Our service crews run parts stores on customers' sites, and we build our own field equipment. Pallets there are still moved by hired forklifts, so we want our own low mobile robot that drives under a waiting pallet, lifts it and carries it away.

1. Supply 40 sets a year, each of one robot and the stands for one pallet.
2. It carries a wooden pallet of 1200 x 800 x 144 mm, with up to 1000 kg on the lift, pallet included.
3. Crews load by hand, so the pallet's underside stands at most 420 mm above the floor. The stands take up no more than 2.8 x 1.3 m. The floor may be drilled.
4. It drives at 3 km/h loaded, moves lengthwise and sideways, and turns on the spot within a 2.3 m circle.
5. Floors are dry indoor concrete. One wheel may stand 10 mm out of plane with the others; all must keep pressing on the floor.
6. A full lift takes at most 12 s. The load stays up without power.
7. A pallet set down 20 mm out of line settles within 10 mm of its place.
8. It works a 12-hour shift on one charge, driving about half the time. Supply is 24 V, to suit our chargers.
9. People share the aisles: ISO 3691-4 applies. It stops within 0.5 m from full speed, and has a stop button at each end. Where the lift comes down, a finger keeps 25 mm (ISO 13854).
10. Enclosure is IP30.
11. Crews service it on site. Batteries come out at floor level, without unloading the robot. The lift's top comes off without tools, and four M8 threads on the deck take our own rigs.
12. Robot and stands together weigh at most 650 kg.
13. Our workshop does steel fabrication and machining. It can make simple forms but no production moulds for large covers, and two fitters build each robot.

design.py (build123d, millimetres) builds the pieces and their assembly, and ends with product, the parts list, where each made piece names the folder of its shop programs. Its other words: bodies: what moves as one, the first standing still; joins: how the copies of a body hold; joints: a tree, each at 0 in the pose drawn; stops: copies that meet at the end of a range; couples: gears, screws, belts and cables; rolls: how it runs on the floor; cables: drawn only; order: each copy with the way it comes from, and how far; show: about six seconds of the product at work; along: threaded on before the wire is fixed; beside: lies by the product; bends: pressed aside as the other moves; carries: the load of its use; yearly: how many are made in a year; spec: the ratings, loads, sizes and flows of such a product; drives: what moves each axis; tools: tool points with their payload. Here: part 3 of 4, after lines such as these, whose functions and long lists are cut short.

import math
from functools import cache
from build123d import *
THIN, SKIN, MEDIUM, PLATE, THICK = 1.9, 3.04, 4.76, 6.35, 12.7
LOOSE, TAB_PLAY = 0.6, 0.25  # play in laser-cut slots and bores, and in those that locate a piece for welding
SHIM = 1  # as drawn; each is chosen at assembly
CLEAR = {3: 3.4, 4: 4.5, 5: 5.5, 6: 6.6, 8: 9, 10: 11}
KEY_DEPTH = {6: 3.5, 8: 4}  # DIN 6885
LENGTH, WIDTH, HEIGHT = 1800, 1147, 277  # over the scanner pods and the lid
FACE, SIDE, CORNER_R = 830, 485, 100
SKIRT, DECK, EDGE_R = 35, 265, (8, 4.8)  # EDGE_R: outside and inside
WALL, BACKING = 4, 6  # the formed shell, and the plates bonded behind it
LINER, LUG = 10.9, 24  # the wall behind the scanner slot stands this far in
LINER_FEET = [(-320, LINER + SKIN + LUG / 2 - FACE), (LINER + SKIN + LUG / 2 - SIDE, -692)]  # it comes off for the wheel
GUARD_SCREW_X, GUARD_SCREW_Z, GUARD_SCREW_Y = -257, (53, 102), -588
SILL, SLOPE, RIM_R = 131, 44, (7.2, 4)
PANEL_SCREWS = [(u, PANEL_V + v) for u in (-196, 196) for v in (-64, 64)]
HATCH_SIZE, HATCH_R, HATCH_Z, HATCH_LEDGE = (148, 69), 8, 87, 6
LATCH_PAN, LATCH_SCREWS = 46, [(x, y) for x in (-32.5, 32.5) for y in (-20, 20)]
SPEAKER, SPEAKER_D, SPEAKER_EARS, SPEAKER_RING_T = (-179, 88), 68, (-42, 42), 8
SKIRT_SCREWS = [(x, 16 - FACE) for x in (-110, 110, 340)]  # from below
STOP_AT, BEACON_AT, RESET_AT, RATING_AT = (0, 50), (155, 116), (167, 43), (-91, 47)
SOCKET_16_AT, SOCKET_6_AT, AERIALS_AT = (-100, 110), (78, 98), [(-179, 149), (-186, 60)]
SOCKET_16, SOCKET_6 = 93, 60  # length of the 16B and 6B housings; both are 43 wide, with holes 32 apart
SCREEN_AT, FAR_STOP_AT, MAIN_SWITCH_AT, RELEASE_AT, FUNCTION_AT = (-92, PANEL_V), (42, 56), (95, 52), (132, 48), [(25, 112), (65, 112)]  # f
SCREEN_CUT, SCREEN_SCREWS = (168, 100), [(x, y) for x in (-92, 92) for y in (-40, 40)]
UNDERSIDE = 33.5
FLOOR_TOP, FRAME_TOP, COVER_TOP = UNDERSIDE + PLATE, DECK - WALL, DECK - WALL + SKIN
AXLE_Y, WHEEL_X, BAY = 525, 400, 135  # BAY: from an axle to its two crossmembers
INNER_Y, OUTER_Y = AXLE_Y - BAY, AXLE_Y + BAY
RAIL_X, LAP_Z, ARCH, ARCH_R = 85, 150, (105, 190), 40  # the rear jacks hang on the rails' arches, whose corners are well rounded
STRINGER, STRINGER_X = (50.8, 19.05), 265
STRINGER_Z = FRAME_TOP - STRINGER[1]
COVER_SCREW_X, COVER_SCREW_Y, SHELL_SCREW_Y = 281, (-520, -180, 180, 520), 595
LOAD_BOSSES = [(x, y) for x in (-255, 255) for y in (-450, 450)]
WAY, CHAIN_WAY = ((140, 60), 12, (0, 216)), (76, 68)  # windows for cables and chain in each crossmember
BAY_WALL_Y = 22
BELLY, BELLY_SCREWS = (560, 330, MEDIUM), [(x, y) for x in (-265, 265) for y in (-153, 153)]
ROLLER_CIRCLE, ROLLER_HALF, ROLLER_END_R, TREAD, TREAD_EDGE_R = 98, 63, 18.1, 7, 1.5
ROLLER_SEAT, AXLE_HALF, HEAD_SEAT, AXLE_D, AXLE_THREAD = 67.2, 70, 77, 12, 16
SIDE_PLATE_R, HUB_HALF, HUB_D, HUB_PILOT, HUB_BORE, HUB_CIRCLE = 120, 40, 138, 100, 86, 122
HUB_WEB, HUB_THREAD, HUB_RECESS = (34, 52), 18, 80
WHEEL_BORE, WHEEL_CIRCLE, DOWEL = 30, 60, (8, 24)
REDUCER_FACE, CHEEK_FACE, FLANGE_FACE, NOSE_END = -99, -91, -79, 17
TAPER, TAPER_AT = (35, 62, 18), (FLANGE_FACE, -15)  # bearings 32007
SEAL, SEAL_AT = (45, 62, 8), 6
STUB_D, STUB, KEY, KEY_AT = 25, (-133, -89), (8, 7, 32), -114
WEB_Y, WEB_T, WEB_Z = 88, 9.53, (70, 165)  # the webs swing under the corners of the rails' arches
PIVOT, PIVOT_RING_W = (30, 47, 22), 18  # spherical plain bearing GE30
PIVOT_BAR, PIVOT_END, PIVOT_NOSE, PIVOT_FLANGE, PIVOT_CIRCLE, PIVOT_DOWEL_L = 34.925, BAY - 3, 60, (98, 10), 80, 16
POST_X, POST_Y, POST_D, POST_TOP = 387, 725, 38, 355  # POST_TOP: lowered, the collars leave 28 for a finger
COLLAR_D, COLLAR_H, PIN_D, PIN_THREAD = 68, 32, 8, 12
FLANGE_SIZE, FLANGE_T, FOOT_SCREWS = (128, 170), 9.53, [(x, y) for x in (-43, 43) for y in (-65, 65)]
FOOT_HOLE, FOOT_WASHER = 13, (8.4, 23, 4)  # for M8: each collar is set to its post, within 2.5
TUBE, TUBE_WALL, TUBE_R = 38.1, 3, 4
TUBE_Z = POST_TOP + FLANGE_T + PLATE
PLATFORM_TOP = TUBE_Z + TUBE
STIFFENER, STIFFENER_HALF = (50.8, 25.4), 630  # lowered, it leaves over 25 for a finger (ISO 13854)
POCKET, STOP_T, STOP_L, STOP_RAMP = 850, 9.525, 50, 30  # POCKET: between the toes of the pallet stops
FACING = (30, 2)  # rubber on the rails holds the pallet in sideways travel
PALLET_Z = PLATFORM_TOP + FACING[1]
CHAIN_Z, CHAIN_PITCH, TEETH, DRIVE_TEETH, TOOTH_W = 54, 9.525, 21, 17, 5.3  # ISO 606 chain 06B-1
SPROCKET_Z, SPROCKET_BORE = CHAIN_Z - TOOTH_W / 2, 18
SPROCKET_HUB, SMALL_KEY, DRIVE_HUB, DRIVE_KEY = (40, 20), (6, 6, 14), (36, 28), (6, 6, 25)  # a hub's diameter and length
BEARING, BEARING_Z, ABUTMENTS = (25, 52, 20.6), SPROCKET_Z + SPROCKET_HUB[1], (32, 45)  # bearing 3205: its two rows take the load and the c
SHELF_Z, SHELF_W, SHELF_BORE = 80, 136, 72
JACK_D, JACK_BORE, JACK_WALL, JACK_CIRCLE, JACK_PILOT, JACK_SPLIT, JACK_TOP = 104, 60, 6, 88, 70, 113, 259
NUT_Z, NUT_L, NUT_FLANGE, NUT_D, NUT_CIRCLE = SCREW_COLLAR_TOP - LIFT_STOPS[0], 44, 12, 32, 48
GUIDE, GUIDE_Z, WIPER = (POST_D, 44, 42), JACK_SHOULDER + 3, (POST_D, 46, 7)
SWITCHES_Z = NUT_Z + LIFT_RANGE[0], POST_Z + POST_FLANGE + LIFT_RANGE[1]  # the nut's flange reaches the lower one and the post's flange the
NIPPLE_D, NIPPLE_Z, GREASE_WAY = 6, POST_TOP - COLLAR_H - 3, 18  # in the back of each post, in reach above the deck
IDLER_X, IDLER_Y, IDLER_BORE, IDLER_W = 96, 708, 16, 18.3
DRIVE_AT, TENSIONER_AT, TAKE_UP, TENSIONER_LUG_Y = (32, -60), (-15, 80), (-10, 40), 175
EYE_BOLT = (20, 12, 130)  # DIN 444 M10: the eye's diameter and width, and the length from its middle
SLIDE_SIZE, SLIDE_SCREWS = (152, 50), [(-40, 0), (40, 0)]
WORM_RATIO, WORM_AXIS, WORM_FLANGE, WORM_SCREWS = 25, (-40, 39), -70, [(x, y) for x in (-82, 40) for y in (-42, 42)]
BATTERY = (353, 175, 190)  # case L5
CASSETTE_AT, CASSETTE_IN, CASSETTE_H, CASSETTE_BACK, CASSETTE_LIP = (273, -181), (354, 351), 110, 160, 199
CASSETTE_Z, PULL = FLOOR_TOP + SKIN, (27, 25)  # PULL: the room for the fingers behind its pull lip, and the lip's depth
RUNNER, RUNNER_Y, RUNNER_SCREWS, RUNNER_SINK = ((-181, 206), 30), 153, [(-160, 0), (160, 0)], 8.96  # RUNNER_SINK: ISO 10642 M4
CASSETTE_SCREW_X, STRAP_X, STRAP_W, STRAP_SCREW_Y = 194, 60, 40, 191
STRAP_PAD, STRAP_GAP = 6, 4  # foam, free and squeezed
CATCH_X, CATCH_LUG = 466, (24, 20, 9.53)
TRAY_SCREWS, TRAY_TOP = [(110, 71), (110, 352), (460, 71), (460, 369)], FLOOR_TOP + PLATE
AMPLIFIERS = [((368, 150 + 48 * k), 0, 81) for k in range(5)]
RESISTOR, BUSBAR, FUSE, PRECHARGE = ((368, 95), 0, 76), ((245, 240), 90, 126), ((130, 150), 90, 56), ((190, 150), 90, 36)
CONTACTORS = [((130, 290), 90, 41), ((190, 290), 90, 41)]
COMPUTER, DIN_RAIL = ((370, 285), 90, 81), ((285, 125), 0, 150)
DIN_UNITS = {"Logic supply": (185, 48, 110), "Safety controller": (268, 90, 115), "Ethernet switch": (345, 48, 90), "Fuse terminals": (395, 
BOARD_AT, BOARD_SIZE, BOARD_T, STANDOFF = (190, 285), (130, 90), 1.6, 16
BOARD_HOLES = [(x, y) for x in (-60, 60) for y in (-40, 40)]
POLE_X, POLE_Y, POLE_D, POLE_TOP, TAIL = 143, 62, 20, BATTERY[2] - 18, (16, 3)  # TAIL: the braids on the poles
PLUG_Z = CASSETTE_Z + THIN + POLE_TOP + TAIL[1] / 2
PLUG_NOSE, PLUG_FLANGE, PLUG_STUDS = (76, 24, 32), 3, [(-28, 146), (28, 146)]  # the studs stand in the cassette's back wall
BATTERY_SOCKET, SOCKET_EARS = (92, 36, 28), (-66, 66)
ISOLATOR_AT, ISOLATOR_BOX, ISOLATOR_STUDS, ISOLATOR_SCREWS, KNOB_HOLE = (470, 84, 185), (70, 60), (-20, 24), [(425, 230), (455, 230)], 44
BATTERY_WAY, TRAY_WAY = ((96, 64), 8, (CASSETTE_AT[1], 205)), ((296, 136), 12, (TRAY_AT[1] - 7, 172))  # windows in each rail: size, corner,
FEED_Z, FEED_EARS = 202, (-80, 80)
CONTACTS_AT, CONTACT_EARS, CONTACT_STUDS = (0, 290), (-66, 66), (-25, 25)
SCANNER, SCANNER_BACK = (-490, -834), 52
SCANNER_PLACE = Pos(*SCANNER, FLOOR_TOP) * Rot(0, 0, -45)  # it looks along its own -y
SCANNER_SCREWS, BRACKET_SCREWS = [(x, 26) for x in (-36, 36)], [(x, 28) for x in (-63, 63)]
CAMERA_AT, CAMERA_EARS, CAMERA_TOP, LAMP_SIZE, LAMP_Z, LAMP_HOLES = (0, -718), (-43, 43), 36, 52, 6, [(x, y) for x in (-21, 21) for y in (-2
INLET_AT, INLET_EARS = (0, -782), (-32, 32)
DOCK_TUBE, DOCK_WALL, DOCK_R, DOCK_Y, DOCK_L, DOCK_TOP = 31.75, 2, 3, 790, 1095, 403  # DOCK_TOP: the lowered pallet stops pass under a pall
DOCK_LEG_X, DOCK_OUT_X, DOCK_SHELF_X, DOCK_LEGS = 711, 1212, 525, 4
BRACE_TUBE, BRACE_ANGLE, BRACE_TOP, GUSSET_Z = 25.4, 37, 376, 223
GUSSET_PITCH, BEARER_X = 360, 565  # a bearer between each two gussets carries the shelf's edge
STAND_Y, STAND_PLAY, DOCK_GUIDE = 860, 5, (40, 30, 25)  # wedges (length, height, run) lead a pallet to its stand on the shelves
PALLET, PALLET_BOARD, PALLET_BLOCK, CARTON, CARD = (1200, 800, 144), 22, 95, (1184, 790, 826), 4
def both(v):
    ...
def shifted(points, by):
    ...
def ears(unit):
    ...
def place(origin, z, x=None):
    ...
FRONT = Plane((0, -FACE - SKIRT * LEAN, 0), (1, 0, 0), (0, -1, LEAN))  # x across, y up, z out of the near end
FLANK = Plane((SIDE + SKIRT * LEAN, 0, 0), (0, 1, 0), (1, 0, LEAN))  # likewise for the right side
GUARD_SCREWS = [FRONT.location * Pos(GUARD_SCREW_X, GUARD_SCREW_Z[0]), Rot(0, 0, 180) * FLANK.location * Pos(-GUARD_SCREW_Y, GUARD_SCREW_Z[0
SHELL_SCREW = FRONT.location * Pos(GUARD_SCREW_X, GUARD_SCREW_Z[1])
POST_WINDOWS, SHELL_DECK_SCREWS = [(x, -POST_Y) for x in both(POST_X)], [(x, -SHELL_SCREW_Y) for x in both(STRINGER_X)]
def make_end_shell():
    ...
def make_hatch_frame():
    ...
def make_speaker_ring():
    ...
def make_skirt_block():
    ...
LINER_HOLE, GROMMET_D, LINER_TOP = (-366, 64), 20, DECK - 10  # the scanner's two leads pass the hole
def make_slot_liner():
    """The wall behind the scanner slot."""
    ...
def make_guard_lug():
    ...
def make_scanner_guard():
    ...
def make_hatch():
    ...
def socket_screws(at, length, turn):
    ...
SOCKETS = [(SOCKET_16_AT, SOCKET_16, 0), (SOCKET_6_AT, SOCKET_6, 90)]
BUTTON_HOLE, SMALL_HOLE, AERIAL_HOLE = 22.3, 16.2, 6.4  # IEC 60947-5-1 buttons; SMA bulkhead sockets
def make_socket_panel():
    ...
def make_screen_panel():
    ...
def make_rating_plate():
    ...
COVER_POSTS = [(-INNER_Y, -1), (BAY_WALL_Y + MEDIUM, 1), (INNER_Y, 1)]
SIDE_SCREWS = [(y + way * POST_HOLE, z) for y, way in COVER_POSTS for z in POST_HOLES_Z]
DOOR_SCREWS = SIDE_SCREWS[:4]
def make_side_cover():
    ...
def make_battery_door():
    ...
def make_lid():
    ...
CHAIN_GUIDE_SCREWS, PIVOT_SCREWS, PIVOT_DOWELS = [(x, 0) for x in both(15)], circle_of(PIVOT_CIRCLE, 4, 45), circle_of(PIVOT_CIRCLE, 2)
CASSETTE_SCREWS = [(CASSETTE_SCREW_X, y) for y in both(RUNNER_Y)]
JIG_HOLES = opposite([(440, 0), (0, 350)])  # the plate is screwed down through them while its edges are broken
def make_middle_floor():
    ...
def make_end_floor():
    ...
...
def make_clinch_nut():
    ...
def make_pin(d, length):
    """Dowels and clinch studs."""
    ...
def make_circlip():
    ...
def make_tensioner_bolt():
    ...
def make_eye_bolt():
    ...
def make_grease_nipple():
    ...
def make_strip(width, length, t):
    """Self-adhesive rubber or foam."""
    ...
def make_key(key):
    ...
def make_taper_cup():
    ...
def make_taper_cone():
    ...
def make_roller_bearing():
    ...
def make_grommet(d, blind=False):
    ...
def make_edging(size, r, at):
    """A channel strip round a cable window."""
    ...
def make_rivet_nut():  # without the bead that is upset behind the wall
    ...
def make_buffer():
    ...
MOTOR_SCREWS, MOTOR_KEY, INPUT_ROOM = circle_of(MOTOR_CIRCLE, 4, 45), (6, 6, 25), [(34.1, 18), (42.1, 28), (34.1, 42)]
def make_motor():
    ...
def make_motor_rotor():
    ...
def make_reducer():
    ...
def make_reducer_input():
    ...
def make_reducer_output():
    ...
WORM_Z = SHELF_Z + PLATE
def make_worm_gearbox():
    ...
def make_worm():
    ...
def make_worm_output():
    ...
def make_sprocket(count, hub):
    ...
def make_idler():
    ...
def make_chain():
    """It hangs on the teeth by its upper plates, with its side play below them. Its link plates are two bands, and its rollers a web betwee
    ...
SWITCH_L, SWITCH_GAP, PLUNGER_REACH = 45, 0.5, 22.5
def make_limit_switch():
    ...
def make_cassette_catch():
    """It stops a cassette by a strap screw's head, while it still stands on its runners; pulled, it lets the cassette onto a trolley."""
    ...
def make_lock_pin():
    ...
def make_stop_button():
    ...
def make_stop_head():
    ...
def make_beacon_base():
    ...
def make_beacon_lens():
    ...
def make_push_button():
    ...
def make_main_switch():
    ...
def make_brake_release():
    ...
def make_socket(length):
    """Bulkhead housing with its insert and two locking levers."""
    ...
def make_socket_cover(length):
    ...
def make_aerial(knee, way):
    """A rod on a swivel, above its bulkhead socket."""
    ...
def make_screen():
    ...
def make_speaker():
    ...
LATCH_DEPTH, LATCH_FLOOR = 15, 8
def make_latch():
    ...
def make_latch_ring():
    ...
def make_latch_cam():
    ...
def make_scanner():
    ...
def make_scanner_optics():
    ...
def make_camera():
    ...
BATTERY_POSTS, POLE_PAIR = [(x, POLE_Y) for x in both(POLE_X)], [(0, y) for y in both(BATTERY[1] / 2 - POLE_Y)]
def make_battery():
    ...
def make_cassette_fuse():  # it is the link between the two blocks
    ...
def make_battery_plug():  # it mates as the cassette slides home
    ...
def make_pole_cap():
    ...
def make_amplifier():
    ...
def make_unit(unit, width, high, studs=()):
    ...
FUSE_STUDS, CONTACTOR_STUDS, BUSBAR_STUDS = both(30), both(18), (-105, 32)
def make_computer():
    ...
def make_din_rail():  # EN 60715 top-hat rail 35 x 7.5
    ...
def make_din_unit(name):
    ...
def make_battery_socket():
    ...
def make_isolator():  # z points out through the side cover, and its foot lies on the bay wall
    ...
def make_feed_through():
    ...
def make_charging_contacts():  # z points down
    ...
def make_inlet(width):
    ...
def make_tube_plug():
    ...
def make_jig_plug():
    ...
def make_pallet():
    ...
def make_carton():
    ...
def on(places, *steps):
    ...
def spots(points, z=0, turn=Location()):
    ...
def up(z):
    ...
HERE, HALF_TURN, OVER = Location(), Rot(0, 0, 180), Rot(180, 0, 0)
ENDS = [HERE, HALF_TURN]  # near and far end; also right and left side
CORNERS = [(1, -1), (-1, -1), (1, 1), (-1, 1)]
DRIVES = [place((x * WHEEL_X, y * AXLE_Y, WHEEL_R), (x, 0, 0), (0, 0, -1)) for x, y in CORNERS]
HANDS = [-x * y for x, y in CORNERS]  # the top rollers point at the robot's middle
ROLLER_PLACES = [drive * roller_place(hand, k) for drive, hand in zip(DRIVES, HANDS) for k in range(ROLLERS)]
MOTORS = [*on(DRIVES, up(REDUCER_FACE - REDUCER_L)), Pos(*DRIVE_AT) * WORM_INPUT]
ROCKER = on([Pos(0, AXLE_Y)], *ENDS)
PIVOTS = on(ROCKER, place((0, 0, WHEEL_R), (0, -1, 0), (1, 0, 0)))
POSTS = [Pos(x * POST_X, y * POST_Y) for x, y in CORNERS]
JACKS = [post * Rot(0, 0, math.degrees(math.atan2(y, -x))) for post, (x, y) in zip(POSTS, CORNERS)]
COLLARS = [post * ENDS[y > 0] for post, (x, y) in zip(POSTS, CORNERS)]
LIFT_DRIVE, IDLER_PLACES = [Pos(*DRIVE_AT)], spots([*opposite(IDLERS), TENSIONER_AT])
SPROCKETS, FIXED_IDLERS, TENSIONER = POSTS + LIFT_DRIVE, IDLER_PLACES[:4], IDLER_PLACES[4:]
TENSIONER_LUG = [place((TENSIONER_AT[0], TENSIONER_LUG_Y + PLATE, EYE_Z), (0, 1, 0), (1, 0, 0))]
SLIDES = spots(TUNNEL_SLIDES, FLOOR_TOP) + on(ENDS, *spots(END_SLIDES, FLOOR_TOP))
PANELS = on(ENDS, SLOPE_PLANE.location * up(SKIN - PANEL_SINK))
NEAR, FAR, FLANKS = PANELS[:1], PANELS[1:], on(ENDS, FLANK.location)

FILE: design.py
HATCHES, SPEAKERS = on(ENDS, FRONT.location * Pos(0, HATCH_Z)), on(ENDS, FRONT.location * Pos(*SPEAKER))
SCANNERS, CAMERAS = on(ENDS, SCANNER_PLACE), on(ENDS, Pos(*CAMERA_AT, FLOOR_TOP))
CASSETTES, BELLIES = on(ENDS, Pos(*CASSETTE_AT, CASSETTE_Z)), on(ENDS, Pos(0, -AXLE_Y, UNDERSIDE - BELLY[2]))
POLE_PAIRS, RUNNERS = on(CASSETTES, *spots([(x, 0) for x in both(POLE_X)], THIN + POLE_TOP)), on(CASSETTES, *spots([(0, y) for y in both(RUNNER_Y)], -SKIN))
CATCHES = on(ENDS, Pos(CATCH_X, BAY_WALL_Y - CATCH_LUG[1] / 2, CASSETTE_Z + CASSETTE_H + THIN + LOOSE + PLUNGER_REACH))
FEEDS = on(ENDS, Plane.XZ.offset(OUTER_Y + PLATE).location * Pos(0, FEED_Z))
BATTERY_SOCKETS = on(ENDS, place((RAIL_X, CASSETTE_AT[1], PLUG_Z), (-1, 0, 0), (0, 1, 0)))
PLUG_STUD_PLACES = on(CASSETTES, *[place((THIN - CASSETTE_HALF[0], *p), (-1, 0, 0), (0, 0, 1)) for p in PLUG_STUDS])
INLETS, CONTACTS = on(ENDS, Pos(*INLET_AT, FLOOR_TOP + THIN)), [Pos(*CONTACTS_AT, UNDERSIDE) * OVER]
TRESTLES = on([Pos(0, DOCK_Y)], *ENDS)
LEGS_Y = [(DOCK_L - DOCK_TUBE) * (k / (DOCK_LEGS - 1) - 0.5) for k in range(DOCK_LEGS)]
BRACE_RUN, BRACE_RISE = math.cos(math.radians(BRACE_ANGLE)), math.sin(math.radians(BRACE_ANGLE))
ALONG_X, ALONG_Y = Rot(0, 90, 0), Rot(90, 0, 0)


def unit_at(unit, side=HERE):
    return side * Pos(*unit[0], TRAY_TOP) * Rot(0, 0, unit[1])


AT = {
    "Middle floor": [up(UNDERSIDE)],
    "Jig plug": spots(JIG_HOLES, UNDERSIDE, OVER),
    "End floor": on(ENDS, up(UNDERSIDE)),
    "Rail": on(ENDS, Plane.YZ.offset(RAIL_X).location),
    "Inner crossmember": on(ENDS, Plane.XZ.offset(INNER_Y - PLATE).location),
    "Outer crossmember": on(ENDS, Plane.XZ.offset(OUTER_Y).location),
    "Axle cheek": on(DRIVES[:2], up(CHEEK_FACE - THICK)),
    "Axle sill": on([Pos(0, -AXLE_Y, UNDERSIDE)], *ENDS),
    "Stringer": on(ENDS, Pos(STRINGER_X, 0, STRINGER_Z + STRINGER[1] / 2)),
    "Rivet nut": on(ENDS, *spots(shifted(STRINGER_SCREWS, (STRINGER_X, 0)), FRAME_TOP)),
    "Load boss": spots(LOAD_BOSSES, FRAME_TOP),
    "Bay wall": on(ENDS, Plane.XZ.offset(-BAY_WALL_Y - MEDIUM).location),
    "Cover post": on(ENDS, *[FLANK.location * Pos(y, 0, -SKIN - PLATE * (way > 0)) * Rot(0, 90 - 90 * way, 0) for y, way in COVER_POSTS]),
    "Jack shelf": on(ENDS, *[Pos(x, -POST_Y, SHELF_Z) for x in both(POST_X)]),
    "Jack gusset": on(ENDS, *[place((x + side + PLATE / 2, -OUTER_Y - PLATE, SHELF_Z + THICK), (-1, 0, 0), (0, -1, 0)) for x in both(POST_X) for side in both(SHELF_W / 2 - 5)]),
    "Drive shelf": [up(SHELF_Z)],
    "Tensioner lug": [Plane.XZ.offset(-TENSIONER_LUG_Y - PLATE).location * Pos(TENSIONER_AT[0], 0)],
    "Catch lug": on(CATCHES, up(-CATCH_LUG[2])),
    "Shell bracket": on(ENDS, FRONT.location * Pos(GUARD_SCREW_X, 0, -WALL - PLATE)),
    "Slot liner": ENDS,
    "Guard lug": on(ENDS, GUARD_SCREWS[1] * up(-WALL - PLATE), *spots(LINER_FEET, FLOOR_TOP)),
    "Grommet": on(ENDS, Plane.XZ.offset(FACE - LINER).location * Pos(*LINER_HOLE)),
    "Liner screw": on(ENDS, *spots(LINER_FEET, UNDERSIDE, OVER)),
    "Belly plate": BELLIES,
    "Belly screw": on(BELLIES, *spots(BELLY_SCREWS, 0, OVER)),
    "Chain guide": on(BELLIES, up(BELLY[2])),
    "Chain guide screw": on(BELLIES, *spots(CHAIN_GUIDE_SCREWS, 0, OVER)),
    "Chain slide": SLIDES,
    "Chain slide screw": on(SLIDES, *spots(SLIDE_SCREWS, PLATE)),
    # rocker
    "Rocker web": on(ROCKER, Plane.XZ.offset(WEB_Y).location),
    "Rocker cheek": on(DRIVES[2:], up(CHEEK_FACE - THICK)),
    "Rocker pad": on(ROCKER, up(PAD_Z)),
    "Buffer": on(ROCKER, Pos(STRINGER_X, 0, PAD_Z + PLATE)),
    "Pivot pin": PIVOTS[:1],
    "Pivot housing": PIVOTS,
    "Pivot outer ring": on(PIVOTS, up(PIVOT_RING_Z)),
    "Pivot inner ring": on(PIVOTS, up(PIVOT_SEAT)),
    "Pivot shim": on(PIVOTS, up(PIVOT_SEAT - SHIM)),
    "Pivot dowel": on(PIVOTS, *spots(PIVOT_DOWELS, BAY)),
    "Pivot screw": on(PIVOTS, *spots(PIVOT_SCREWS, PIVOT_FACE + PIVOT_FLANGE[1])),
    # wheel drives
    **dict.fromkeys(["Bearing housing", "Wheel shaft", "Hub"], DRIVES),
    **dict.fromkeys(["Taper cup", "Taper cone"], on(DRIVES, up(TAPER_AT[0] + TAPER[2]) * OVER, up(TAPER_AT[1]))),
    "Hub seal": on(DRIVES, up(SEAL_AT)),
    "Locknut": on(DRIVES, up(FLANGE_FACE) * OVER),
    "Shaft key": on(DRIVES, Pos(STUB_D / 2 - KEY_DEPTH[KEY[0]], 0, KEY_AT)),
    **dict.fromkeys(["Reducer", "Reducer input", "Reducer output"], MOTORS[:4]),
    **dict.fromkeys(["Motor", "Motor rotor"], MOTORS),
    "Motor screw": on(MOTORS, *spots(MOTOR_SCREWS, -8, OVER)),
    "Reducer screw": on(DRIVES, *spots(REDUCER_SCREWS, FLANGE_FACE)),
    "Housing screw": on(DRIVES, *spots(HOUSING_SCREWS, FLANGE_FACE)),
    "Wheel dowel": on(DRIVES, *spots(WHEEL_DOWEL, HUB_WEB[0] - DOWEL[1] / 2), *on([HERE, OVER], *spots(PLATE_DOWEL, HUB_HALF - DOWEL[1] / 2))),
    "Wheel screw": on(DRIVES, *spots(WHEEL_SCREWS, HUB_WEB[1])),
    # wheels
    "Right hand plate": on([d for d, hand in zip(DRIVES, HANDS) if hand > 0], HERE, OVER),
    "Left hand plate": on([d for d, hand in zip(DRIVES, HANDS) if hand < 0], HERE, OVER),
    "Hub screw": on(on(DRIVES, HERE, OVER), *spots(HUB_SCREWS, HUB_SCREW_SEAT)),
    **dict.fromkeys(["Roller core", "Roller tread", "Roller axle"], ROLLER_PLACES),
    "Roller bearing": on(ROLLER_PLACES, up(ROLLER_HALF), OVER * up(ROLLER_HALF)),
    "Roller screw": on(ROLLER_PLACES, up(HEAD_SEAT), OVER * up(HEAD_SEAT)),
    # lift
    **dict.fromkeys(["Jack base", "Jack body"], JACKS),
    **dict.fromkeys(["Lift screw", "Lift nut", "Sprocket"], POSTS),
    **dict.fromkeys(["Post", "Collar"], COLLARS),
    "Grease nipple": on(COLLARS, place((0, POST_D / 2 - 0.6, NIPPLE_Z), (0, 1, 0), (0, 0, 1))),
    **dict.fromkeys(["Jack outer ring", "Jack inner ring"], on(POSTS, up(BEARING_Z))),
    "Jack circlip": on(POSTS, up(BEARING_TOP)),
    "Jack shim": on(JACKS, *spots(JACK_SCREWS, JACK_SEAT - SHIM)),
    "Guide bush": on(POSTS, up(GUIDE_Z)),
    "Wiper": on(POSTS, up(GUIDE_Z + GUIDE[2])),
    "Nut screw": on(POSTS, *spots(NUT_SCREWS, NUT_Z, OVER)),
    "Jack screw": on(JACKS, *spots(JACK_SCREWS, JACK_FLANGE_TOP)),
    "Limit switch": [jack * Pos(JACK_BORE / 2 + SWITCH_GAP, 0, z) * ALONG_X for jack, z in zip(JACKS, SWITCHES_Z)],  # one on each front jack, whose other hole stays open as its vent
    "Switch nut": [jack * Pos(r, 0, z) * ALONG_X for jack, r, z in zip(JACKS, (JACK_D / 2, JACK_BORE / 2 + JACK_WALL), SWITCHES_Z)],
    "Sprocket key": on(POSTS, Pos(SPROCKET_BORE / 2 - KEY_DEPTH[SMALL_KEY[0]], 0, SMALL_KEY_Z)),
    "Drive key": on(LIFT_DRIVE, Pos(SPROCKET_BORE / 2 - KEY_DEPTH[DRIVE_KEY[0]], 0, DRIVE_KEY_Z)),
    "Sprocket washer": on(SPROCKETS, up(SPROCKET_Z) * OVER),
    "Sprocket screw": on(SPROCKETS, up(SPROCKET_Z - 2) * OVER),
    **dict.fromkeys(["Idler stud", "Idler"], IDLER_PLACES),
    "Idler inner ring": on(IDLER_PLACES, up(IDLER_Z)),
    "Idler bolt": on(FIXED_IDLERS, up(UNDERSIDE - 2) * OVER),
    "Slot cover": on(TENSIONER, up(UNDERSIDE - THIN)),
    "Tensioner bolt": on(TENSIONER, up(UNDERSIDE - THIN) * OVER),
    "Eye bolt": on(TENSIONER, up(EYE_Z)),
    "Idler washer": on(IDLER_PLACES, up(IDLER_Z + IDLER_W)) + on(FIXED_IDLERS, up(UNDERSIDE) * OVER) + TENSIONER_LUG,
    "Idler nut": on(FIXED_IDLERS, up(IDLER_Z + IDLER_W + 2)) + on(TENSIONER, up(EYE_Z + EYE_BOLT[1] / 2)) + on(TENSIONER_LUG, up(2)),
    **dict.fromkeys(["Worm gearbox", "Worm output", "Drive sprocket"], LIFT_DRIVE),
    "Worm": MOTORS[4:],
    "Gearbox screw": on(LIFT_DRIVE, *spots(WORM_SCREWS, WORM_Z + 6)),
    "Chain": [HERE],
    # platform
    "Collar flange": on(POSTS, up(POST_TOP)),
    "Platform foot": on(POSTS, up(POST_TOP + FLANGE_T)),
    "Foot washer": on(POSTS, *spots(FOOT_SCREWS, TUBE_Z)),
    "Foot screw": on(POSTS, *spots(FOOT_SCREWS, TUBE_Z + FOOT_WASHER[2])),
    "Lock pin": on(COLLARS, Pos(0, -COLLAR_D / 2, PIN_Z) * ALONG_Y),
    "Cross tube": on(ENDS, Pos(0, -POST_Y, TUBE_Z + TUBE / 2) * ALONG_X),
    "Platform rail": on(ENDS, Pos(POST_X, 0, TUBE_Z + TUBE / 2) * ALONG_Y),
    "Rail stiffener": on(ENDS, Pos(POST_X, 0, TUBE_Z - STIFFENER[1] / 2) * ALONG_Y),
    "Tube cap": [Pos(x * (POST_X + TUBE / 2 - SKIN), y * POST_Y, TUBE_Z + TUBE / 2) * Rot(0, 90 * x, 0) for x, y in CORNERS],
    "Pallet stop": [place((x * POST_X, y * POCKET / 2, PLATFORM_TOP + STOP_T / 2), (0, y, 0), (-y, 0, 0)) for x, y in CORNERS],
    "Rail facing": on(ENDS, Pos(POST_X, 0, PLATFORM_TOP)),
    # shells and covers
    **dict.fromkeys(["End shell", "Scanner guard", "Side cover"], ENDS),
    "Hatch frame": on(HATCHES, up(-WALL - BACKING)),
    "Speaker ring": on(SPEAKERS, up(-WALL - SPEAKER_RING_T)),
    "Skirt block": on(ENDS, *spots(SKIRT_SCREWS, FLOOR_TOP)),
    "Shell screw": on(ENDS, SHELL_SCREW),
    "Guard screw": on(ENDS, *GUARD_SCREWS),
    "Skirt insert": on(ENDS, *spots(SKIRT_SCREWS, FLOOR_TOP, OVER)),
    "Skirt screw": on(ENDS, *spots(SKIRT_SCREWS, UNDERSIDE, OVER)),
    "Deck screw": on(ENDS, *spots(SHELL_DECK_SCREWS, DECK), *spots([(COVER_SCREW_X, y) for y in COVER_SCREW_Y], COVER_TOP)),
    "Blind grommet": on(FLANKS[1:], Pos(*ISOLATOR_AT[1:])),
    "Battery door": FLANKS,
    "Door screw": on(FLANKS, *spots(DOOR_SCREWS, SKIN)),
    "Side screw": on(FLANKS, *spots(SIDE_SCREWS[4:])),
    "Lid": [up(HEIGHT)],
    "Load screw": spots(LOAD_BOSSES, HEIGHT),
    **dict.fromkeys(["Hatch", "Latch", "Latch ring", "Latch cam"], HATCHES),
    "Latch screw": on(HATCHES, *spots(LATCH_SCREWS, 1.5)),
    "Cam screw": on(HATCHES, up(-LATCH_DEPTH - 3) * OVER),
    "Speaker": SPEAKERS,
    "Speaker screw": on(SPEAKERS, *spots([(x, 0) for x in SPEAKER_EARS], -WALL - SPEAKER_RING_T - 2, OVER)),
    # panels
    "Socket panel": on(NEAR, up(-SKIN)),
    "Screen panel": on(FAR, up(-SKIN)),
    "Panel insert": on(PANELS, *spots(PANEL_SCREWS, -SKIN)),
    "Panel screw": on(PANELS, *spots(PANEL_SCREWS)),
    "Rating plate": on(NEAR, Pos(*RATING_AT)),
    **dict.fromkeys(["Stop button", "Stop head", "Stop collar"], [PANELS[0] * Pos(*STOP_AT), PANELS[1] * Pos(*FAR_STOP_AT)]),
    **dict.fromkeys(["Beacon base", "Beacon lens"], on(PANELS, Pos(*BEACON_AT))),
    "Push button": on(PANELS, Pos(*RESET_AT)) + on(FAR, *spots(FUNCTION_AT)),
    "Main switch": on(FAR, Pos(*MAIN_SWITCH_AT)),
    "Brake release": on(FAR, Pos(*RELEASE_AT)),
    **dict.fromkeys(["Accessory socket", "Accessory socket cover"], on(NEAR, Pos(*SOCKET_16_AT))),
    **dict.fromkeys(["Pendant socket", "Pendant socket cover"], on(NEAR, Pos(*SOCKET_6_AT) * Rot(0, 0, 90))),
    "Socket screw": on(NEAR, *spots([p for socket in SOCKETS for p in socket_screws(*socket)], 4)),
    "Upright aerial": on(NEAR, Pos(*AERIALS_AT[0])),
    "Slanted aerial": on(NEAR, Pos(*AERIALS_AT[1])),
    "Aerial nut": on(NEAR, *spots(AERIALS_AT, -SKIN, OVER)),
    "Touch screen": on(FAR, Pos(*SCREEN_AT)),
    "Screen screw": on(FAR, *spots(shifted(SCREEN_SCREWS, SCREEN_AT), 5)),
    # sensors
    **dict.fromkeys(["Scanner bracket", "Scanner", "Scanner optics"], SCANNERS),
    "Scanner screw": on(SCANNERS, *[Pos(x, SCANNER_BACK + SKIN, z) * Rot(-90, 0, 0) for x, z in SCANNER_SCREWS]),
    "Bracket screw": on(SCANNERS, *spots(BRACKET_SCREWS, SKIN)),
    "Camera holder": CAMERAS,
    "Camera": on(CAMERAS, up(CAMERA_TOP)),
    "Camera screw": on(CAMERAS, *spots(CAMERA_SCREWS, CAMERA_TOP + 2)),
    "Lamp board": on(CAMERAS, up(LAMP_Z) * OVER),
    "Lamp screw": on(CAMERAS, *spots(LAMP_HOLES, LAMP_Z - BOARD_T, OVER)),
    "Holder screw": on(CAMERAS, *spots([(x, 0) for x in CAMERA_EARS], WALL)),
    # supply and control
    "Cassette": CASSETTES,
    "Battery": on(on(CASSETTES, *ENDS), Pos(0, -BATTERY[1] / 2, THIN)),
    "Battery plug": POLE_PAIRS[::2],
    "Cassette fuse": POLE_PAIRS[1::2],
    "Pole screw": on(POLE_PAIRS, *spots(POLE_PAIR, TAIL[1])),
    "Pole cap": on(POLE_PAIRS, *spots(POLE_PAIR)),
    "Battery strap": on(CASSETTES, Pos(STRAP_X, 0)),
    "Strap pad": on(CASSETTES, Pos(STRAP_X, 0, STRAP_TOP - STRAP_PAD)),
    "Strap nut": on(CASSETTES, *spots([(STRAP_X, y) for y in both(STRAP_SCREW_Y)], CASSETTE_H - THIN, OVER)),
    "Strap screw": on(CASSETTES, *spots([(STRAP_X, y) for y in both(STRAP_SCREW_Y)], CASSETTE_H + THIN)),
    "Cassette screw": on(CASSETTES, *spots(CASSETTE_SCREWS, THIN)),
    "Cassette runner": RUNNERS,
    "Runner screw": on(RUNNERS, *spots(RUNNER_SCREWS, SKIN)),
    "Cassette catch": CATCHES,

    "Plug stud": PLUG_STUD_PLACES,
    "Plug nut": on(PLUG_STUD_PLACES, up(THIN + PLUG_FLANGE)),
    "Battery socket": BATTERY_SOCKETS,
    "Plug screw": on(BATTERY_SOCKETS, *spots([(x, 0) for x in SOCKET_EARS], 4)),
    "Isolator": [place(ISOLATOR_AT, (1, 0, 0), (0, 1, 0))],
    "Isolator screw": [place((x, BAY_WALL_Y + MEDIUM + 4, z), (0, 1, 0), (1, 0, 0)) for x, z in ISOLATOR_SCREWS],
    "Power tray": [up(FLOOR_TOP)],
    "Control tray": [HALF_TURN * up(FLOOR_TOP)],
    "Tray screw": on(ENDS, *spots(TRAY_SCREWS, TRAY_TOP)),
    "Amplifier": [unit_at(unit) for unit in AMPLIFIERS],
    "Contactor": [unit_at(unit) for unit in CONTACTORS],
    "Braking resistor": [unit_at(RESISTOR)],
    "Busbar block": [unit_at(BUSBAR)],
    "Main fuse": [unit_at(FUSE)],
    "Precharge unit": [unit_at(PRECHARGE)],
    "Unit screw": spots([p for unit in POWER_UNITS for p in ears(unit)], TRAY_TOP + 2),
    "Computer": [unit_at(COMPUTER, HALF_TURN)],
    "Computer screw": on([HALF_TURN], *spots(ears(COMPUTER), TRAY_TOP + 2)),
    "Top hat rail": [unit_at(DIN_RAIL, HALF_TURN)],
    "Rail screw": on([HALF_TURN], *spots(ears(DIN_RAIL), TRAY_TOP + 1)),
    **{name: [HALF_TURN * Pos(x, DIN_RAIL[0][1], TRAY_TOP)] for name, (x, *_) in DIN_UNITS.items()},
    "Controller board": [HALF_TURN * Pos(*BOARD_AT, FLOOR_TOP + STANDOFF)],
    "Standoff": on([HALF_TURN], *spots(shifted(BOARD_HOLES, BOARD_AT), FLOOR_TOP)),
    "Board screw": on([HALF_TURN], *spots(shifted(BOARD_HOLES, BOARD_AT), FLOOR_TOP + STANDOFF + BOARD_T)),
    "Feed through": FEEDS,
    "Feed screw": on(FEEDS, *spots([(x, 0) for x in FEED_EARS], 2)),
    "Charging contacts": CONTACTS,
    "Contact screw": on(CONTACTS, *spots([(x, 0) for x in CONTACT_EARS], 4)),
    "Chain guard": on(INLETS, up(-THIN)),
    "Charging socket": INLETS[:1],
    "Service socket": INLETS[1:],
    "Inlet screw": on(INLETS, *spots([(x, 0) for x in INLET_EARS], 3)),
    # dock and load
    "Dock rail": on(TRESTLES, *[Pos(x, 0, z - DOCK_TUBE / 2) * ALONG_Y for x, z in ((DOCK_LEG_X, DOCK_TUBE), (DOCK_OUT_X, DOCK_TUBE), (DOCK_LEG_X, DOCK_RAIL_TOP))]),
    "Dock cap": on(TRESTLES, *[Pos(DOCK_LEG_X, way * DOCK_L / 2, z - DOCK_TUBE / 2) * Rot(-90 * way, 0, 0) for z in (DOCK_TUBE, DOCK_RAIL_TOP) for way in both(1)]),
    "Dock leg": on(TRESTLES, *[Pos(DOCK_LEG_X, y, DOCK_RAIL_TOP / 2) for y in LEGS_Y]),
    "Dock foot": on(TRESTLES, *[Pos((DOCK_IN + DOCK_OUT) / 2, y, DOCK_TUBE / 2) * ALONG_X for y in both(LEGS_Y[-1])]),
    "Dock brace": on(TRESTLES, *[place((DOCK_IN + BRACE_L * BRACE_RUN, y, DOCK_TUBE), (-BRACE_RUN, 0, BRACE_RISE), (BRACE_RISE, 0, BRACE_RUN)) for y in both(LEGS_Y[-1])]),
    "Dock gusset": on(TRESTLES, *[Plane.XZ.offset(GUSSET_PITCH * ((DOCK_LEGS - 1) / 2 - k) - SKIN / 2).location for k in range(DOCK_LEGS)]),
    "Dock bearer": on(TRESTLES, *[Pos(BEARER_X, GUSSET_PITCH * (k + 1 - DOCK_LEGS / 2), DOCK_RAIL_TOP - DOCK_TUBE / 2) * ALONG_Y for k in range(DOCK_LEGS - 1)]),
    "Dock shelf": on(TRESTLES, Pos((DOCK_IN - DOCK_R + DOCK_SHELF_X) / 2, 0, DOCK_RAIL_TOP)),
    "Dock guide": [Pos(x * u, STAND_Y + y * v, DOCK_TOP) * Rot(0, 0, turn) * ALONG_Y * up(-THICK / 2) for x in (1, -1) for y in both(1)
                   for u, v, turn in ((PALLET[0] / 2 + STAND_PLAY, PALLET[1] / 2 - 50, 90 - 90 * x), (BEARER_X, PALLET[1] / 2 + STAND_PLAY, 90 * y))],
    "Dock plate": on(TRESTLES, Pos((DOCK_IN + DOCK_OUT) / 2, 0, DOCK_PLATE_Z)),
    "Anchor spacer": on(TRESTLES, *spots(shifted(ANCHORS, ((DOCK_IN + DOCK_OUT) / 2, 0)), DOCK_PLATE_Z / 2)),
    "Tube plug": on(TRESTLES, *[Pos(DOCK_OUT_X, way * DOCK_L / 2, DOCK_TUBE / 2) * Rot(-90 * way, 0, 0) for way in both(1)]),
    "Pallet": [up(PALLET_Z)],
    "Carton": [up(PALLET_Z + PALLET[2])],
}
AT["Ring nut"] = on(AT["Stop button"] + AT["Beacon base"] + AT["Main switch"] + AT["Brake release"], up(-SKIN) * OVER)
AT["Panel nut"] = on(AT["Socket screw"], up(-4 - SKIN) * OVER) + on(AT["Screen screw"], up(-5 - SKIN) * OVER)
AT["Tunnel edging"], AT["Tray edging"] = AT["Inner crossmember"], AT["Rail"]
AT["Button nut"] = on(AT["Push button"], up(-SKIN) * OVER)

# Screws in the wheels, rollers, pivots and sprockets have a locking patch (DIN 267-27), which their names cannot say
SCREWS = {
    "ISO4762 M3x6": ["Board screw"], "ISO4762 M4x8": ["Unit screw", "Computer screw", "Feed screw"], "ISO4762 M5x8": ["Strap screw"], "ISO4762 M5x12": ["Tray screw"], "ISO4762 M5x20": ["Nut screw"],
    "ISO4762 M6x12": ["Gearbox screw"], "ISO4762 M6x16": ["Sprocket screw"], "ISO4762 M6x20": ["Motor screw"], "ISO4762 M6x40": ["Jack screw"], "ISO4762 M8x12": ["Pole screw"], "ISO4762 M8x16": ["Pivot screw"],
    "ISO4762 M8x20": ["Roller screw"], "ISO4762 M8x30": ["Hub screw"], "ISO4762 M8x35": ["Reducer screw"], "ISO4762 M10x25": ["Housing screw"], "ISO4762 M10x30": ["Wheel screw"],
    "ISO7380 M4x6": ["Rail screw", "Cam screw"], "ISO7380 M4x8": ["Panel screw"], "ISO7380 M4x16": ["Socket screw", "Screen screw"],
    "ISO7380 M5x10": ["Side screw", "Scanner screw", "Holder screw", "Belly screw", "Inlet screw", "Plug screw", "Isolator screw"],
    "ISO7380 M5x12": ["Door screw", "Skirt screw", "Liner screw", "Chain slide screw"], "ISO7380 M5x16": ["Chain guide screw", "Deck screw"],
    "ISO7380 M6x10": ["Bracket screw", "Contact screw"], "ISO7380 M6x12": ["Cassette screw"], "ISO7380 M8x12": ["Load screw"], "ISO7380 M8x20": ["Foot screw"], "ISO7380 M10x50": ["Idler bolt"],
    "ISO10642 M4x8": ["Runner screw"], "ISO10642 M5x10": ["Guard screw", "Shell screw"], "TAPPING 2.9x9.5": ["Latch screw", "Camera screw", "Lamp screw", "Speaker screw"],
}
SCREW_SIZE = {name: size for size, names in SCREWS.items() for name in names}
UPRIGHT = (0, math.sin(math.radians(SLOPE)), math.cos(math.radians(SLOPE)))


if __name__ == "__main__":
    assembly = Compound(children=[
        *[at * make_middle_floor() for at in AT["Middle floor"]],  # Middle floor
        *[at * make_jig_plug() for at in AT["Jig plug"]],  # Jig plug
        *[at * make_end_floor() for at in AT["End floor"]],  # End floor
        *[at * make_rail() for at in AT["Rail"]],  # Rail
        *[at * make_inner_crossmember() for at in AT["Inner crossmember"]],  # Inner crossmember
        *[at * make_outer_crossmember() for at in AT["Outer crossmember"]],  # Outer crossmember
        *[at * make_axle_cheek() for at in AT["Axle cheek"]],  # Axle cheek
        *[at * make_axle_sill() for at in AT["Axle sill"]],  # Axle sill
        *[at * make_stringer() for at in AT["Stringer"]],  # Stringer
        *[at * make_rivet_nut() for at in AT["Rivet nut"]],  # Rivet nut
        *[at * make_load_boss() for at in AT["Load boss"]],  # Load boss
        *[at * make_bay_wall() for at in AT["Bay wall"]],  # Bay wall
        *[at * make_cover_post() for at in AT["Cover post"]],  # Cover post
        *[at * make_jack_shelf() for at in AT["Jack shelf"]],  # Jack shelf
        *[at * make_jack_gusset() for at in AT["Jack gusset"]],  # Jack gusset
        *[at * make_drive_shelf() for at in AT["Drive shelf"]],  # Drive shelf
        *[at * make_tensioner_lug() for at in AT["Tensioner lug"]],  # Tensioner lug
        *[at * make_catch_lug() for at in AT["Catch lug"]],  # Catch lug
        *[at * make_shell_bracket() for at in AT["Shell bracket"]],  # Shell bracket
        *[at * make_slot_liner() for at in AT["Slot liner"]],  # Slot liner
        *[at * make_guard_lug() for at in AT["Guard lug"]],  # Guard lug
        *[at * make_grommet(GROMMET_D) for at in AT["Grommet"]],  # Grommet
        *[at * make_screw(SCREW_SIZE["Liner screw"]) for at in AT["Liner screw"]],  # Liner screw
        *[at * make_belly_plate() for at in AT["Belly plate"]],  # Belly plate
        *[at * make_screw(SCREW_SIZE["Belly screw"]) for at in AT["Belly screw"]],  # Belly screw
        *[at * make_chain_guide() for at in AT["Chain guide"]],  # Chain guide
        *[at * make_screw(SCREW_SIZE["Chain guide screw"]) for at in AT["Chain guide screw"]],  # Chain guide screw
        *[at * make_chain_slide() for at in AT["Chain slide"]],  # Chain slide
        *[at * make_screw(SCREW_SIZE["Chain slide screw"]) for at in AT["Chain slide screw"]],  # Chain slide screw
        *[at * make_rocker_web() for at in AT["Rocker web"]],  # Rocker web
        *[at * make_rocker_cheek() for at in AT["Rocker cheek"]],  # Rocker cheek
        *[at * make_rocker_pad() for at in AT["Rocker pad"]],  # Rocker pad
        *[at * make_buffer() for at in AT["Buffer"]],  # Buffer
        *[at * make_pivot_pin() for at in AT["Pivot pin"]],  # Pivot pin
        *[at * make_pivot_housing() for at in AT["Pivot housing"]],  # Pivot housing
        *[at * make_ring(40.1, PIVOT[1], PIVOT_RING_W) for at in AT["Pivot outer ring"]],  # Pivot outer ring
        *[at * make_ring(PIVOT[0], 40, PIVOT[2]) for at in AT["Pivot inner ring"]],  # Pivot inner ring
        *[at * make_ring(PIVOT[0] + 0.1, 42, SHIM) for at in AT["Pivot shim"]],  # Pivot shim
        *[at * make_pin(DOWEL[0], PIVOT_DOWEL_L) for at in AT["Pivot dowel"]],  # Pivot dowel
        *[at * make_screw(SCREW_SIZE["Pivot screw"]) for at in AT["Pivot screw"]],  # Pivot screw
        *[at * make_bearing_housing() for at in AT["Bearing housing"]],  # Bearing housing
        *[at * make_wheel_shaft() for at in AT["Wheel shaft"]],  # Wheel shaft
        *[at * make_hub() for at in AT["Hub"]],  # Hub
        *[at * make_taper_cup() for at in AT["Taper cup"]],  # Taper cup
        *[at * make_taper_cone() for at in AT["Taper cone"]],  # Taper cone
        *[at * make_ring(SEAL[0] - 0.8, SEAL[1] + 0.25, SEAL[2]) for at in AT["Hub seal"]],  # Hub seal
        *[at * make_slotted_nut(TAPER[0], 52, 8) for at in AT["Locknut"]],  # Locknut
        *[at * make_key(KEY) for at in AT["Shaft key"]],  # Shaft key
        *[at * make_reducer() for at in AT["Reducer"]],  # Reducer
        *[at * make_reducer_input() for at in AT["Reducer input"]],  # Reducer input
        *[at * make_reducer_output() for at in AT["Reducer output"]],  # Reducer output
        *[at * make_motor() for at in AT["Motor"]],  # Motor
        *[at * make_motor_rotor() for at in AT["Motor rotor"]],  # Motor rotor
        *[at * make_screw(SCREW_SIZE["Motor screw"]) for at in AT["Motor screw"]],  # Motor screw
        *[at * make_screw(SCREW_SIZE["Reducer screw"]) for at in AT["Reducer screw"]],  # Reducer screw
        *[at * make_screw(SCREW_SIZE["Housing screw"]) for at in AT["Housing screw"]],  # Housing screw
        *[at * make_pin(*DOWEL) for at in AT["Wheel dowel"]],  # Wheel dowel
        *[at * make_screw(SCREW_SIZE["Wheel screw"]) for at in AT["Wheel screw"]],  # Wheel screw
        *[at * make_right_hand_plate() for at in AT["Right hand plate"]],  # Right hand plate
        *[at * make_left_hand_plate() for at in AT["Left hand plate"]],  # Left hand plate
        *[at * make_screw(SCREW_SIZE["Hub screw"]) for at in AT["Hub screw"]],  # Hub screw
        *[at * make_roller_core() for at in AT["Roller core"]],  # Roller core
        *[at * make_roller_tread() for at in AT["Roller tread"]],  # Roller tread
        *[at * make_roller_axle() for at in AT["Roller axle"]],  # Roller axle
        *[at * make_roller_bearing() for at in AT["Roller bearing"]],  # Roller bearing
        *[at * make_screw(SCREW_SIZE["Roller screw"]) for at in AT["Roller screw"]],  # Roller screw
        *[at * make_jack_base() for at in AT["Jack base"]],  # Jack base
        *[at * make_jack_body() for at in AT["Jack body"]],  # Jack body
        *[at * make_lift_screw() for at in AT["Lift screw"]],  # Lift screw
        *[at * make_lift_nut() for at in AT["Lift nut"]],  # Lift nut
        *[at * make_post() for at in AT["Post"]],  # Post
        *[at * make_grease_nipple() for at in AT["Grease nipple"]],  # Grease nipple
        *[at * make_collar() for at in AT["Collar"]],  # Collar
        *[at * make_ring(38.1, *BEARING[1:]) for at in AT["Jack outer ring"]],  # Jack outer ring
        *[at * make_ring(BEARING[0], 38, BEARING[2]) for at in AT["Jack inner ring"]],  # Jack inner ring
        *[at * make_circlip() for at in AT["Jack circlip"]],  # Jack circlip
        *[at * make_ring(6.1, 12, SHIM) for at in AT["Jack shim"]],  # Jack shim
        *[at * make_guide_bush() for at in AT["Guide bush"]],  # Guide bush
        *[at * make_ring(POST_D - 0.8, WIPER[1] + 0.6, WIPER[2]) for at in AT["Wiper"]],  # Wiper
        *[at * make_screw(SCREW_SIZE["Nut screw"]) for at in AT["Nut screw"]],  # Nut screw
        *[at * make_screw(SCREW_SIZE["Jack screw"]) for at in AT["Jack screw"]],  # Jack screw
        *[at * make_limit_switch() for at in AT["Limit switch"]],  # Limit switch
        *[at * make_nut(8, 13, 4) for at in AT["Switch nut"]],  # Switch nut
        *[at * make_sprocket(TEETH, SPROCKET_HUB) for at in AT["Sprocket"]],  # Sprocket
        *[at * make_key(SMALL_KEY) for at in AT["Sprocket key"]],  # Sprocket key
        *[at * make_sprocket(DRIVE_TEETH, DRIVE_HUB) for at in AT["Drive sprocket"]],  # Drive sprocket
        *[at * make_key(DRIVE_KEY) for at in AT["Drive key"]],  # Drive key
        *[at * make_ring(CLEAR[6], 22, 2) for at in AT["Sprocket washer"]],  # Sprocket washer
        *[at * make_screw(SCREW_SIZE["Sprocket screw"]) for at in AT["Sprocket screw"]],  # Sprocket screw
        *[at * make_idler_stud() for at in AT["Idler stud"]],  # Idler stud
        *[at * make_idler() for at in AT["Idler"]],  # Idler
        *[at * make_ring(IDLER_BORE, 25, IDLER_W) for at in AT["Idler inner ring"]],  # Idler inner ring
        *[at * make_screw(SCREW_SIZE["Idler bolt"]) for at in AT["Idler bolt"]],  # Idler bolt
        *[at * make_slot_cover() for at in AT["Slot cover"]],  # Slot cover
        *[at * make_tensioner_bolt() for at in AT["Tensioner bolt"]],  # Tensioner bolt
        *[at * make_eye_bolt() for at in AT["Eye bolt"]],  # Eye bolt
        *[at * make_ring(10.5, 20, 2) for at in AT["Idler washer"]],  # Idler washer
        *[at * make_nut(10, 16, 8.4, crown=3) for at in AT["Idler nut"]],  # Idler nut
        *[at * make_worm_gearbox() for at in AT["Worm gearbox"]],  # Worm gearbox
        *[at * make_worm_output() for at in AT["Worm output"]],  # Worm output
        *[at * make_worm() for at in AT["Worm"]],  # Worm
        *[at * make_screw(SCREW_SIZE["Gearbox screw"]) for at in AT["Gearbox screw"]],  # Gearbox screw
        *[at * make_chain() for at in AT["Chain"]],  # Chain
        *[at * make_collar_flange() for at in AT["Collar flange"]],  # Collar flange
        *[at * make_platform_foot() for at in AT["Platform foot"]],  # Platform foot
        *[at * make_ring(*FOOT_WASHER) for at in AT["Foot washer"]],  # Foot washer
        *[at * make_screw(SCREW_SIZE["Foot screw"]) for at in AT["Foot screw"]],  # Foot screw
        *[at * make_lock_pin() for at in AT["Lock pin"]],  # Lock pin
        *[at * make_cross_tube() for at in AT["Cross tube"]],  # Cross tube
        *[at * make_platform_rail() for at in AT["Platform rail"]],  # Platform rail
        *[at * make_rail_stiffener() for at in AT["Rail stiffener"]],  # Rail stiffener
        *[at * make_tube_cap() for at in AT["Tube cap"]],  # Tube cap
        *[at * make_pallet_stop() for at in AT["Pallet stop"]],  # Pallet stop
        *[at * make_strip(FACING[0], POCKET - 4, FACING[1]) for at in AT["Rail facing"]],  # Rail facing
        *[at * make_end_shell() for at in AT["End shell"]],  # End shell
        *[at * make_scanner_guard() for at in AT["Scanner guard"]],  # Scanner guard
        *[at * make_side_cover() for at in AT["Side cover"]],  # Side cover
        *[at * make_hatch_frame() for at in AT["Hatch frame"]],  # Hatch frame
        *[at * make_speaker_ring() for at in AT["Speaker ring"]],  # Speaker ring
        *[at * make_skirt_block() for at in AT["Skirt block"]],  # Skirt block
        *[at * make_screw(SCREW_SIZE["Shell screw"]) for at in AT["Shell screw"]],  # Shell screw
        *[at * make_screw(SCREW_SIZE["Guard screw"]) for at in AT["Guard screw"]],  # Guard screw
        *[at * make_insert(5, 8) for at in AT["Skirt insert"]],  # Skirt insert
        *[at * make_screw(SCREW_SIZE["Skirt screw"]) for at in AT["Skirt screw"]],  # Skirt screw
        *[at * make_screw(SCREW_SIZE["Deck screw"]) for at in AT["Deck screw"]],  # Deck screw
        *[at * make_grommet(KNOB_HOLE, blind=True) for at in AT["Blind grommet"]],  # Blind grommet
        *[at * make_battery_door() for at in AT["Battery door"]],  # Battery door
        *[at * make_screw(SCREW_SIZE["Door screw"]) for at in AT["Door screw"]],  # Door screw
        *[at * make_screw(SCREW_SIZE["Side screw"]) for at in AT["Side screw"]],  # Side screw
        *[at * make_lid() for at in AT["Lid"]],  # Lid
        *[at * make_screw(SCREW_SIZE["Load screw"]) for at in AT["Load screw"]],  # Load screw
        *[at * make_hatch() for at in AT["Hatch"]],  # Hatch
        *[at * make_latch() for at in AT["Latch"]],  # Latch
        *[at * make_latch_ring() for at in AT["Latch ring"]],  # Latch ring
        *[at * make_latch_cam() for at in AT["Latch cam"]],  # Latch cam
        *[at * make_screw(SCREW_SIZE["Latch screw"]) for at in AT["Latch screw"]],  # Latch screw
        *[at * make_screw(SCREW_SIZE["Cam screw"]) for at in AT["Cam screw"]],  # Cam screw
        *[at * make_speaker() for at in AT["Speaker"]],  # Speaker
        *[at * make_screw(SCREW_SIZE["Speaker screw"]) for at in AT["Speaker screw"]],  # Speaker screw
        *[at * make_socket_panel() for at in AT["Socket panel"]],  # Socket panel
        *[at * make_screen_panel() for at in AT["Screen panel"]],  # Screen panel
        *[at * make_insert(4, WALL) for at in AT["Panel insert"]],  # Panel insert
        *[at * make_screw(SCREW_SIZE["Panel screw"]) for at in AT["Panel screw"]],  # Panel screw
        *[at * make_rating_plate() for at in AT["Rating plate"]],  # Rating plate
        *[at * make_stop_button() for at in AT["Stop button"]],  # Stop button
        *[at * make_stop_head() for at in AT["Stop head"]],  # Stop head
        *[at * make_ring(BUTTON_HOLE, 60, 1) for at in AT["Stop collar"]],  # Stop collar
        *[at * make_beacon_base() for at in AT["Beacon base"]],  # Beacon base
        *[at * make_beacon_lens() for at in AT["Beacon lens"]],  # Beacon lens
        *[at * make_push_button() for at in AT["Push button"]],  # Push button
        *[at * make_main_switch() for at in AT["Main switch"]],  # Main switch
        *[at * make_brake_release() for at in AT["Brake release"]],  # Brake release
        *[at * make_socket(SOCKET_16) for at in AT["Accessory socket"]],  # Accessory socket
        *[at * make_socket_cover(SOCKET_16) for at in AT["Accessory socket cover"]],  # Accessory socket cover
        *[at * make_socket(SOCKET_6) for at in AT["Pendant socket"]],  # Pendant socket
        *[at * make_socket_cover(SOCKET_6) for at in AT["Pendant socket cover"]],  # Pendant socket cover
        *[at * make_screw(SCREW_SIZE["Socket screw"]) for at in AT["Socket screw"]],  # Socket screw
        *[at * make_aerial(22, UPRIGHT) for at in AT["Upright aerial"]],  # Upright aerial
        *[at * make_aerial(30, (-1, -0.1, 1)) for at in AT["Slanted aerial"]],  # Slanted aerial
        *[at * make_nut(6, 10, 3) for at in AT["Aerial nut"]],  # Aerial nut
        *[at * make_screen() for at in AT["Touch screen"]],  # Touch screen
        *[at * make_screw(SCREW_SIZE["Screen screw"]) for at in AT["Screen screw"]],  # Screen screw
        *[at * make_scanner_bracket() for at in AT["Scanner bracket"]],  # Scanner bracket
        *[at * make_scanner() for at in AT["Scanner"]],  # Scanner
        *[at * make_scanner_optics() for at in AT["Scanner optics"]],  # Scanner optics
        *[at * make_screw(SCREW_SIZE["Scanner screw"]) for at in AT["Scanner screw"]],  # Scanner screw
        *[at * make_screw(SCREW_SIZE["Bracket screw"]) for at in AT["Bracket screw"]],  # Bracket screw
        *[at * make_camera_holder() for at in AT["Camera holder"]],  # Camera holder
        *[at * make_camera() for at in AT["Camera"]],  # Camera
        *[at * make_screw(SCREW_SIZE["Camera screw"]) for at in AT["Camera screw"]],  # Camera screw
        *[at * make_lamp_board() for at in AT["Lamp board"]],  # Lamp board
        *[at * make_screw(SCREW_SIZE["Lamp screw"]) for at in AT["Lamp screw"]],  # Lamp screw
        *[at * make_screw(SCREW_SIZE["Holder screw"]) for at in AT["Holder screw"]],  # Holder screw
        *[at * make_cassette() for at in AT["Cassette"]],  # Cassette
        *[at * make_battery() for at in AT["Battery"]],  # Battery
        *[at * make_cassette_fuse() for at in AT["Cassette fuse"]],  # Cassette fuse
        *[at * make_screw(SCREW_SIZE["Pole screw"]) for at in AT["Pole screw"]],  # Pole screw
        *[at * make_pole_cap() for at in AT["Pole cap"]],  # Pole cap
        *[at * make_battery_strap() for at in AT["Battery strap"]],  # Battery strap
        *[at * make_strip(STRAP_W, 2 * BATTERY[1] - 10, STRAP_PAD) for at in AT["Strap pad"]],  # Strap pad
        *[at * make_clinch_nut() for at in AT["Strap nut"]],  # Strap nut
        *[at * make_screw(SCREW_SIZE["Strap screw"]) for at in AT["Strap screw"]],  # Strap screw
        *[at * make_screw(SCREW_SIZE["Cassette screw"]) for at in AT["Cassette screw"]],  # Cassette screw
        *[at * make_cassette_runner() for at in AT["Cassette runner"]],  # Cassette runner
        *[at * make_screw(SCREW_SIZE["Runner screw"]) for at in AT["Runner screw"]],  # Runner screw
        *[at * make_cassette_catch() for at in AT["Cassette catch"]],  # Cassette catch
        *[at * make_battery_plug() for at in AT["Battery plug"]],  # Battery plug
        *[at * make_pin(5, 12) for at in AT["Plug stud"]],  # Plug stud
        *[at * make_nut(5, 8, 4.7, crown=1.5) for at in AT["Plug nut"]],  # Plug nut
        *[at * make_battery_socket() for at in AT["Battery socket"]],  # Battery socket
        *[at * make_screw(SCREW_SIZE["Plug screw"]) for at in AT["Plug screw"]],  # Plug screw
        *[at * make_isolator() for at in AT["Isolator"]],  # Isolator
        *[at * make_screw(SCREW_SIZE["Isolator screw"]) for at in AT["Isolator screw"]],  # Isolator screw
        *[at * make_power_tray() for at in AT["Power tray"]],  # Power tray
        *[at * make_control_tray() for at in AT["Control tray"]],  # Control tray
        *[at * make_screw(SCREW_SIZE["Tray screw"]) for at in AT["Tray screw"]],  # Tray screw
        *[at * make_amplifier() for at in AT["Amplifier"]],  # Amplifier
        *[at * make_unit(CONTACTORS[0], 48, 62, CONTACTOR_STUDS) for at in AT["Contactor"]],  # Contactor
        *[at * make_unit(RESISTOR, 40, 20) for at in AT["Braking resistor"]],  # Braking resistor
        *[at * make_unit(BUSBAR, 36, 62, BUSBAR_STUDS) for at in AT["Busbar block"]],  # Busbar block
        *[at * make_unit(FUSE, 36, 56, FUSE_STUDS) for at in AT["Main fuse"]],  # Main fuse
        *[at * make_unit(PRECHARGE, 36, 78) for at in AT["Precharge unit"]],  # Precharge unit
        *[at * make_screw(SCREW_SIZE["Unit screw"]) for at in AT["Unit screw"]],  # Unit screw
        *[at * make_computer() for at in AT["Computer"]],  # Computer
        *[at * make_screw(SCREW_SIZE["Computer screw"]) for at in AT["Computer screw"]],  # Computer screw
        *[at * make_din_rail() for at in AT["Top hat rail"]],  # Top hat rail
        *[at * make_screw(SCREW_SIZE["Rail screw"]) for at in AT["Rail screw"]],  # Rail screw
        *[at * make_din_unit("Logic supply") for at in AT["Logic supply"]],  # Logic supply
        *[at * make_din_unit("Safety controller") for at in AT["Safety controller"]],  # Safety controller
        *[at * make_din_unit("Ethernet switch") for at in AT["Ethernet switch"]],  # Ethernet switch
        *[at * make_din_unit("Fuse terminals") for at in AT["Fuse terminals"]],  # Fuse terminals
        *[at * make_controller_board() for at in AT["Controller board"]],  # Controller board
        *[at * make_ring(3, 4.2, STANDOFF) for at in AT["Standoff"]],  # Standoff
        *[at * make_screw(SCREW_SIZE["Board screw"]) for at in AT["Board screw"]],  # Board screw
        *[at * make_feed_through() for at in AT["Feed through"]],  # Feed through
        *[at * make_screw(SCREW_SIZE["Feed screw"]) for at in AT["Feed screw"]],  # Feed screw
        *[at * make_charging_contacts() for at in AT["Charging contacts"]],  # Charging contacts
        *[at * make_screw(SCREW_SIZE["Contact screw"]) for at in AT["Contact screw"]],  # Contact screw
        *[at * make_chain_guard() for at in AT["Chain guard"]],  # Chain guard
        *[at * make_inlet(48) for at in AT["Charging socket"]],  # Charging socket
        *[at * make_inlet(52) for at in AT["Service socket"]],  # Service socket
        *[at * make_screw(SCREW_SIZE["Inlet screw"]) for at in AT["Inlet screw"]],  # Inlet screw
        *[at * make_dock_rail() for at in AT["Dock rail"]],  # Dock rail
        *[at * make_dock_cap() for at in AT["Dock cap"]],  # Dock cap
        *[at * make_dock_leg() for at in AT["Dock leg"]],  # Dock leg
        *[at * make_dock_foot() for at in AT["Dock foot"]],  # Dock foot
        *[at * make_dock_brace() for at in AT["Dock brace"]],  # Dock brace
        *[at * make_dock_gusset() for at in AT["Dock gusset"]],  # Dock gusset
        *[at * make_dock_bearer() for at in AT["Dock bearer"]],  # Dock bearer
        *[at * make_dock_shelf() for at in AT["Dock shelf"]],  # Dock shelf
        *[at * make_dock_guide() for at in AT["Dock guide"]],  # Dock guide
        *[at * make_dock_plate() for at in AT["Dock plate"]],  # Dock plate
        *[at * make_anchor_spacer() for at in AT["Anchor spacer"]],  # Anchor spacer
        *[at * make_tube_plug() for at in AT["Tube plug"]],  # Tube plug
        *[at * make_pallet() for at in AT["Pallet"]],  # Pallet
        *[at * make_carton() for at in AT["Carton"]],  # Carton
        *[at * make_slotted_nut(22, 29, 6) for at in AT["Ring nut"]],  # Ring nut
        *[at * make_nut(4, 7, 3.2, crown=1.8) for at in AT["Panel nut"]],  # Panel nut
        *[at * make_edging(*WAY) for at in AT["Tunnel edging"]],  # Tunnel edging
        *[at * make_edging(*TRAY_WAY) for at in AT["Tray edging"]],  # Tray edging
        *[at * make_nut(16, 19, 3) for at in AT["Button nut"]],  # Button nut
    ])


# ================================================================ the product
def each(*names, part=0, of=1):
    """The copies of these pieces, or one of so many equal shares of them."""
    return [f"{name}-{k + 1}" for name in names for n in [len(AT[name]) // of] for k in range(part * n, (part + 1) * n)]


def nth(k, *names):
    return [f"{name}-{k + 1}" for name in names]


def where(copy):
    name, _, number = copy.rpartition("-")
    return AT[name][int(number) - 1]


def point(frame, *p):
    return [round(v, 3) for v in (frame * Pos(*p)).position]


def heading(frame, *way):
    return [round(v, 6) + 0 for v in (frame * Pos(*way)).position - frame.position]


def made(material, finish, *names):
    return {name: {"folder": name.lower().replace(" ", "_"), "material": material, "finish": finish} for name in names}


def bought(what, finish, material, grams, *threads):
    return {"bought": what, "finish": finish, "material": material, "grams": grams, **({"threads": list(threads)} if threads else {})}


def thread(d, pitch, start, end, male=False, frame=HERE, at=(0, 0)):
    return {"male": male, "d": d, "pitch": pitch, "from": point(frame, *at, start), "to": point(frame, *at, end)}


ORANGE, YELLOW, GREY, BLACK = "#ee7420 paint", "#f2c012 paint", "dark grey paint", "black plastic"
S355, S235 = "structural steel S355", "mild steel S235"
MOTOR = "brushless servo motor 24 V 750 W 3000 rpm, flange 80, with absolute multiturn safety encoder and 24 V spring-applied brake of 2.4 N m"
REDUCER = "planetary reducer 40:1, size 120, two stages, keyed hollow output"
WORM = "worm gearbox 25:1, size 40, with output shaft"
IDLER = "idler sprocket 06B-1, 21 teeth, with ball bearing"
SCANNER_NAME = "safety laser scanner 270 degrees, 24 V 4 W, with switched field sets and Ethernet"
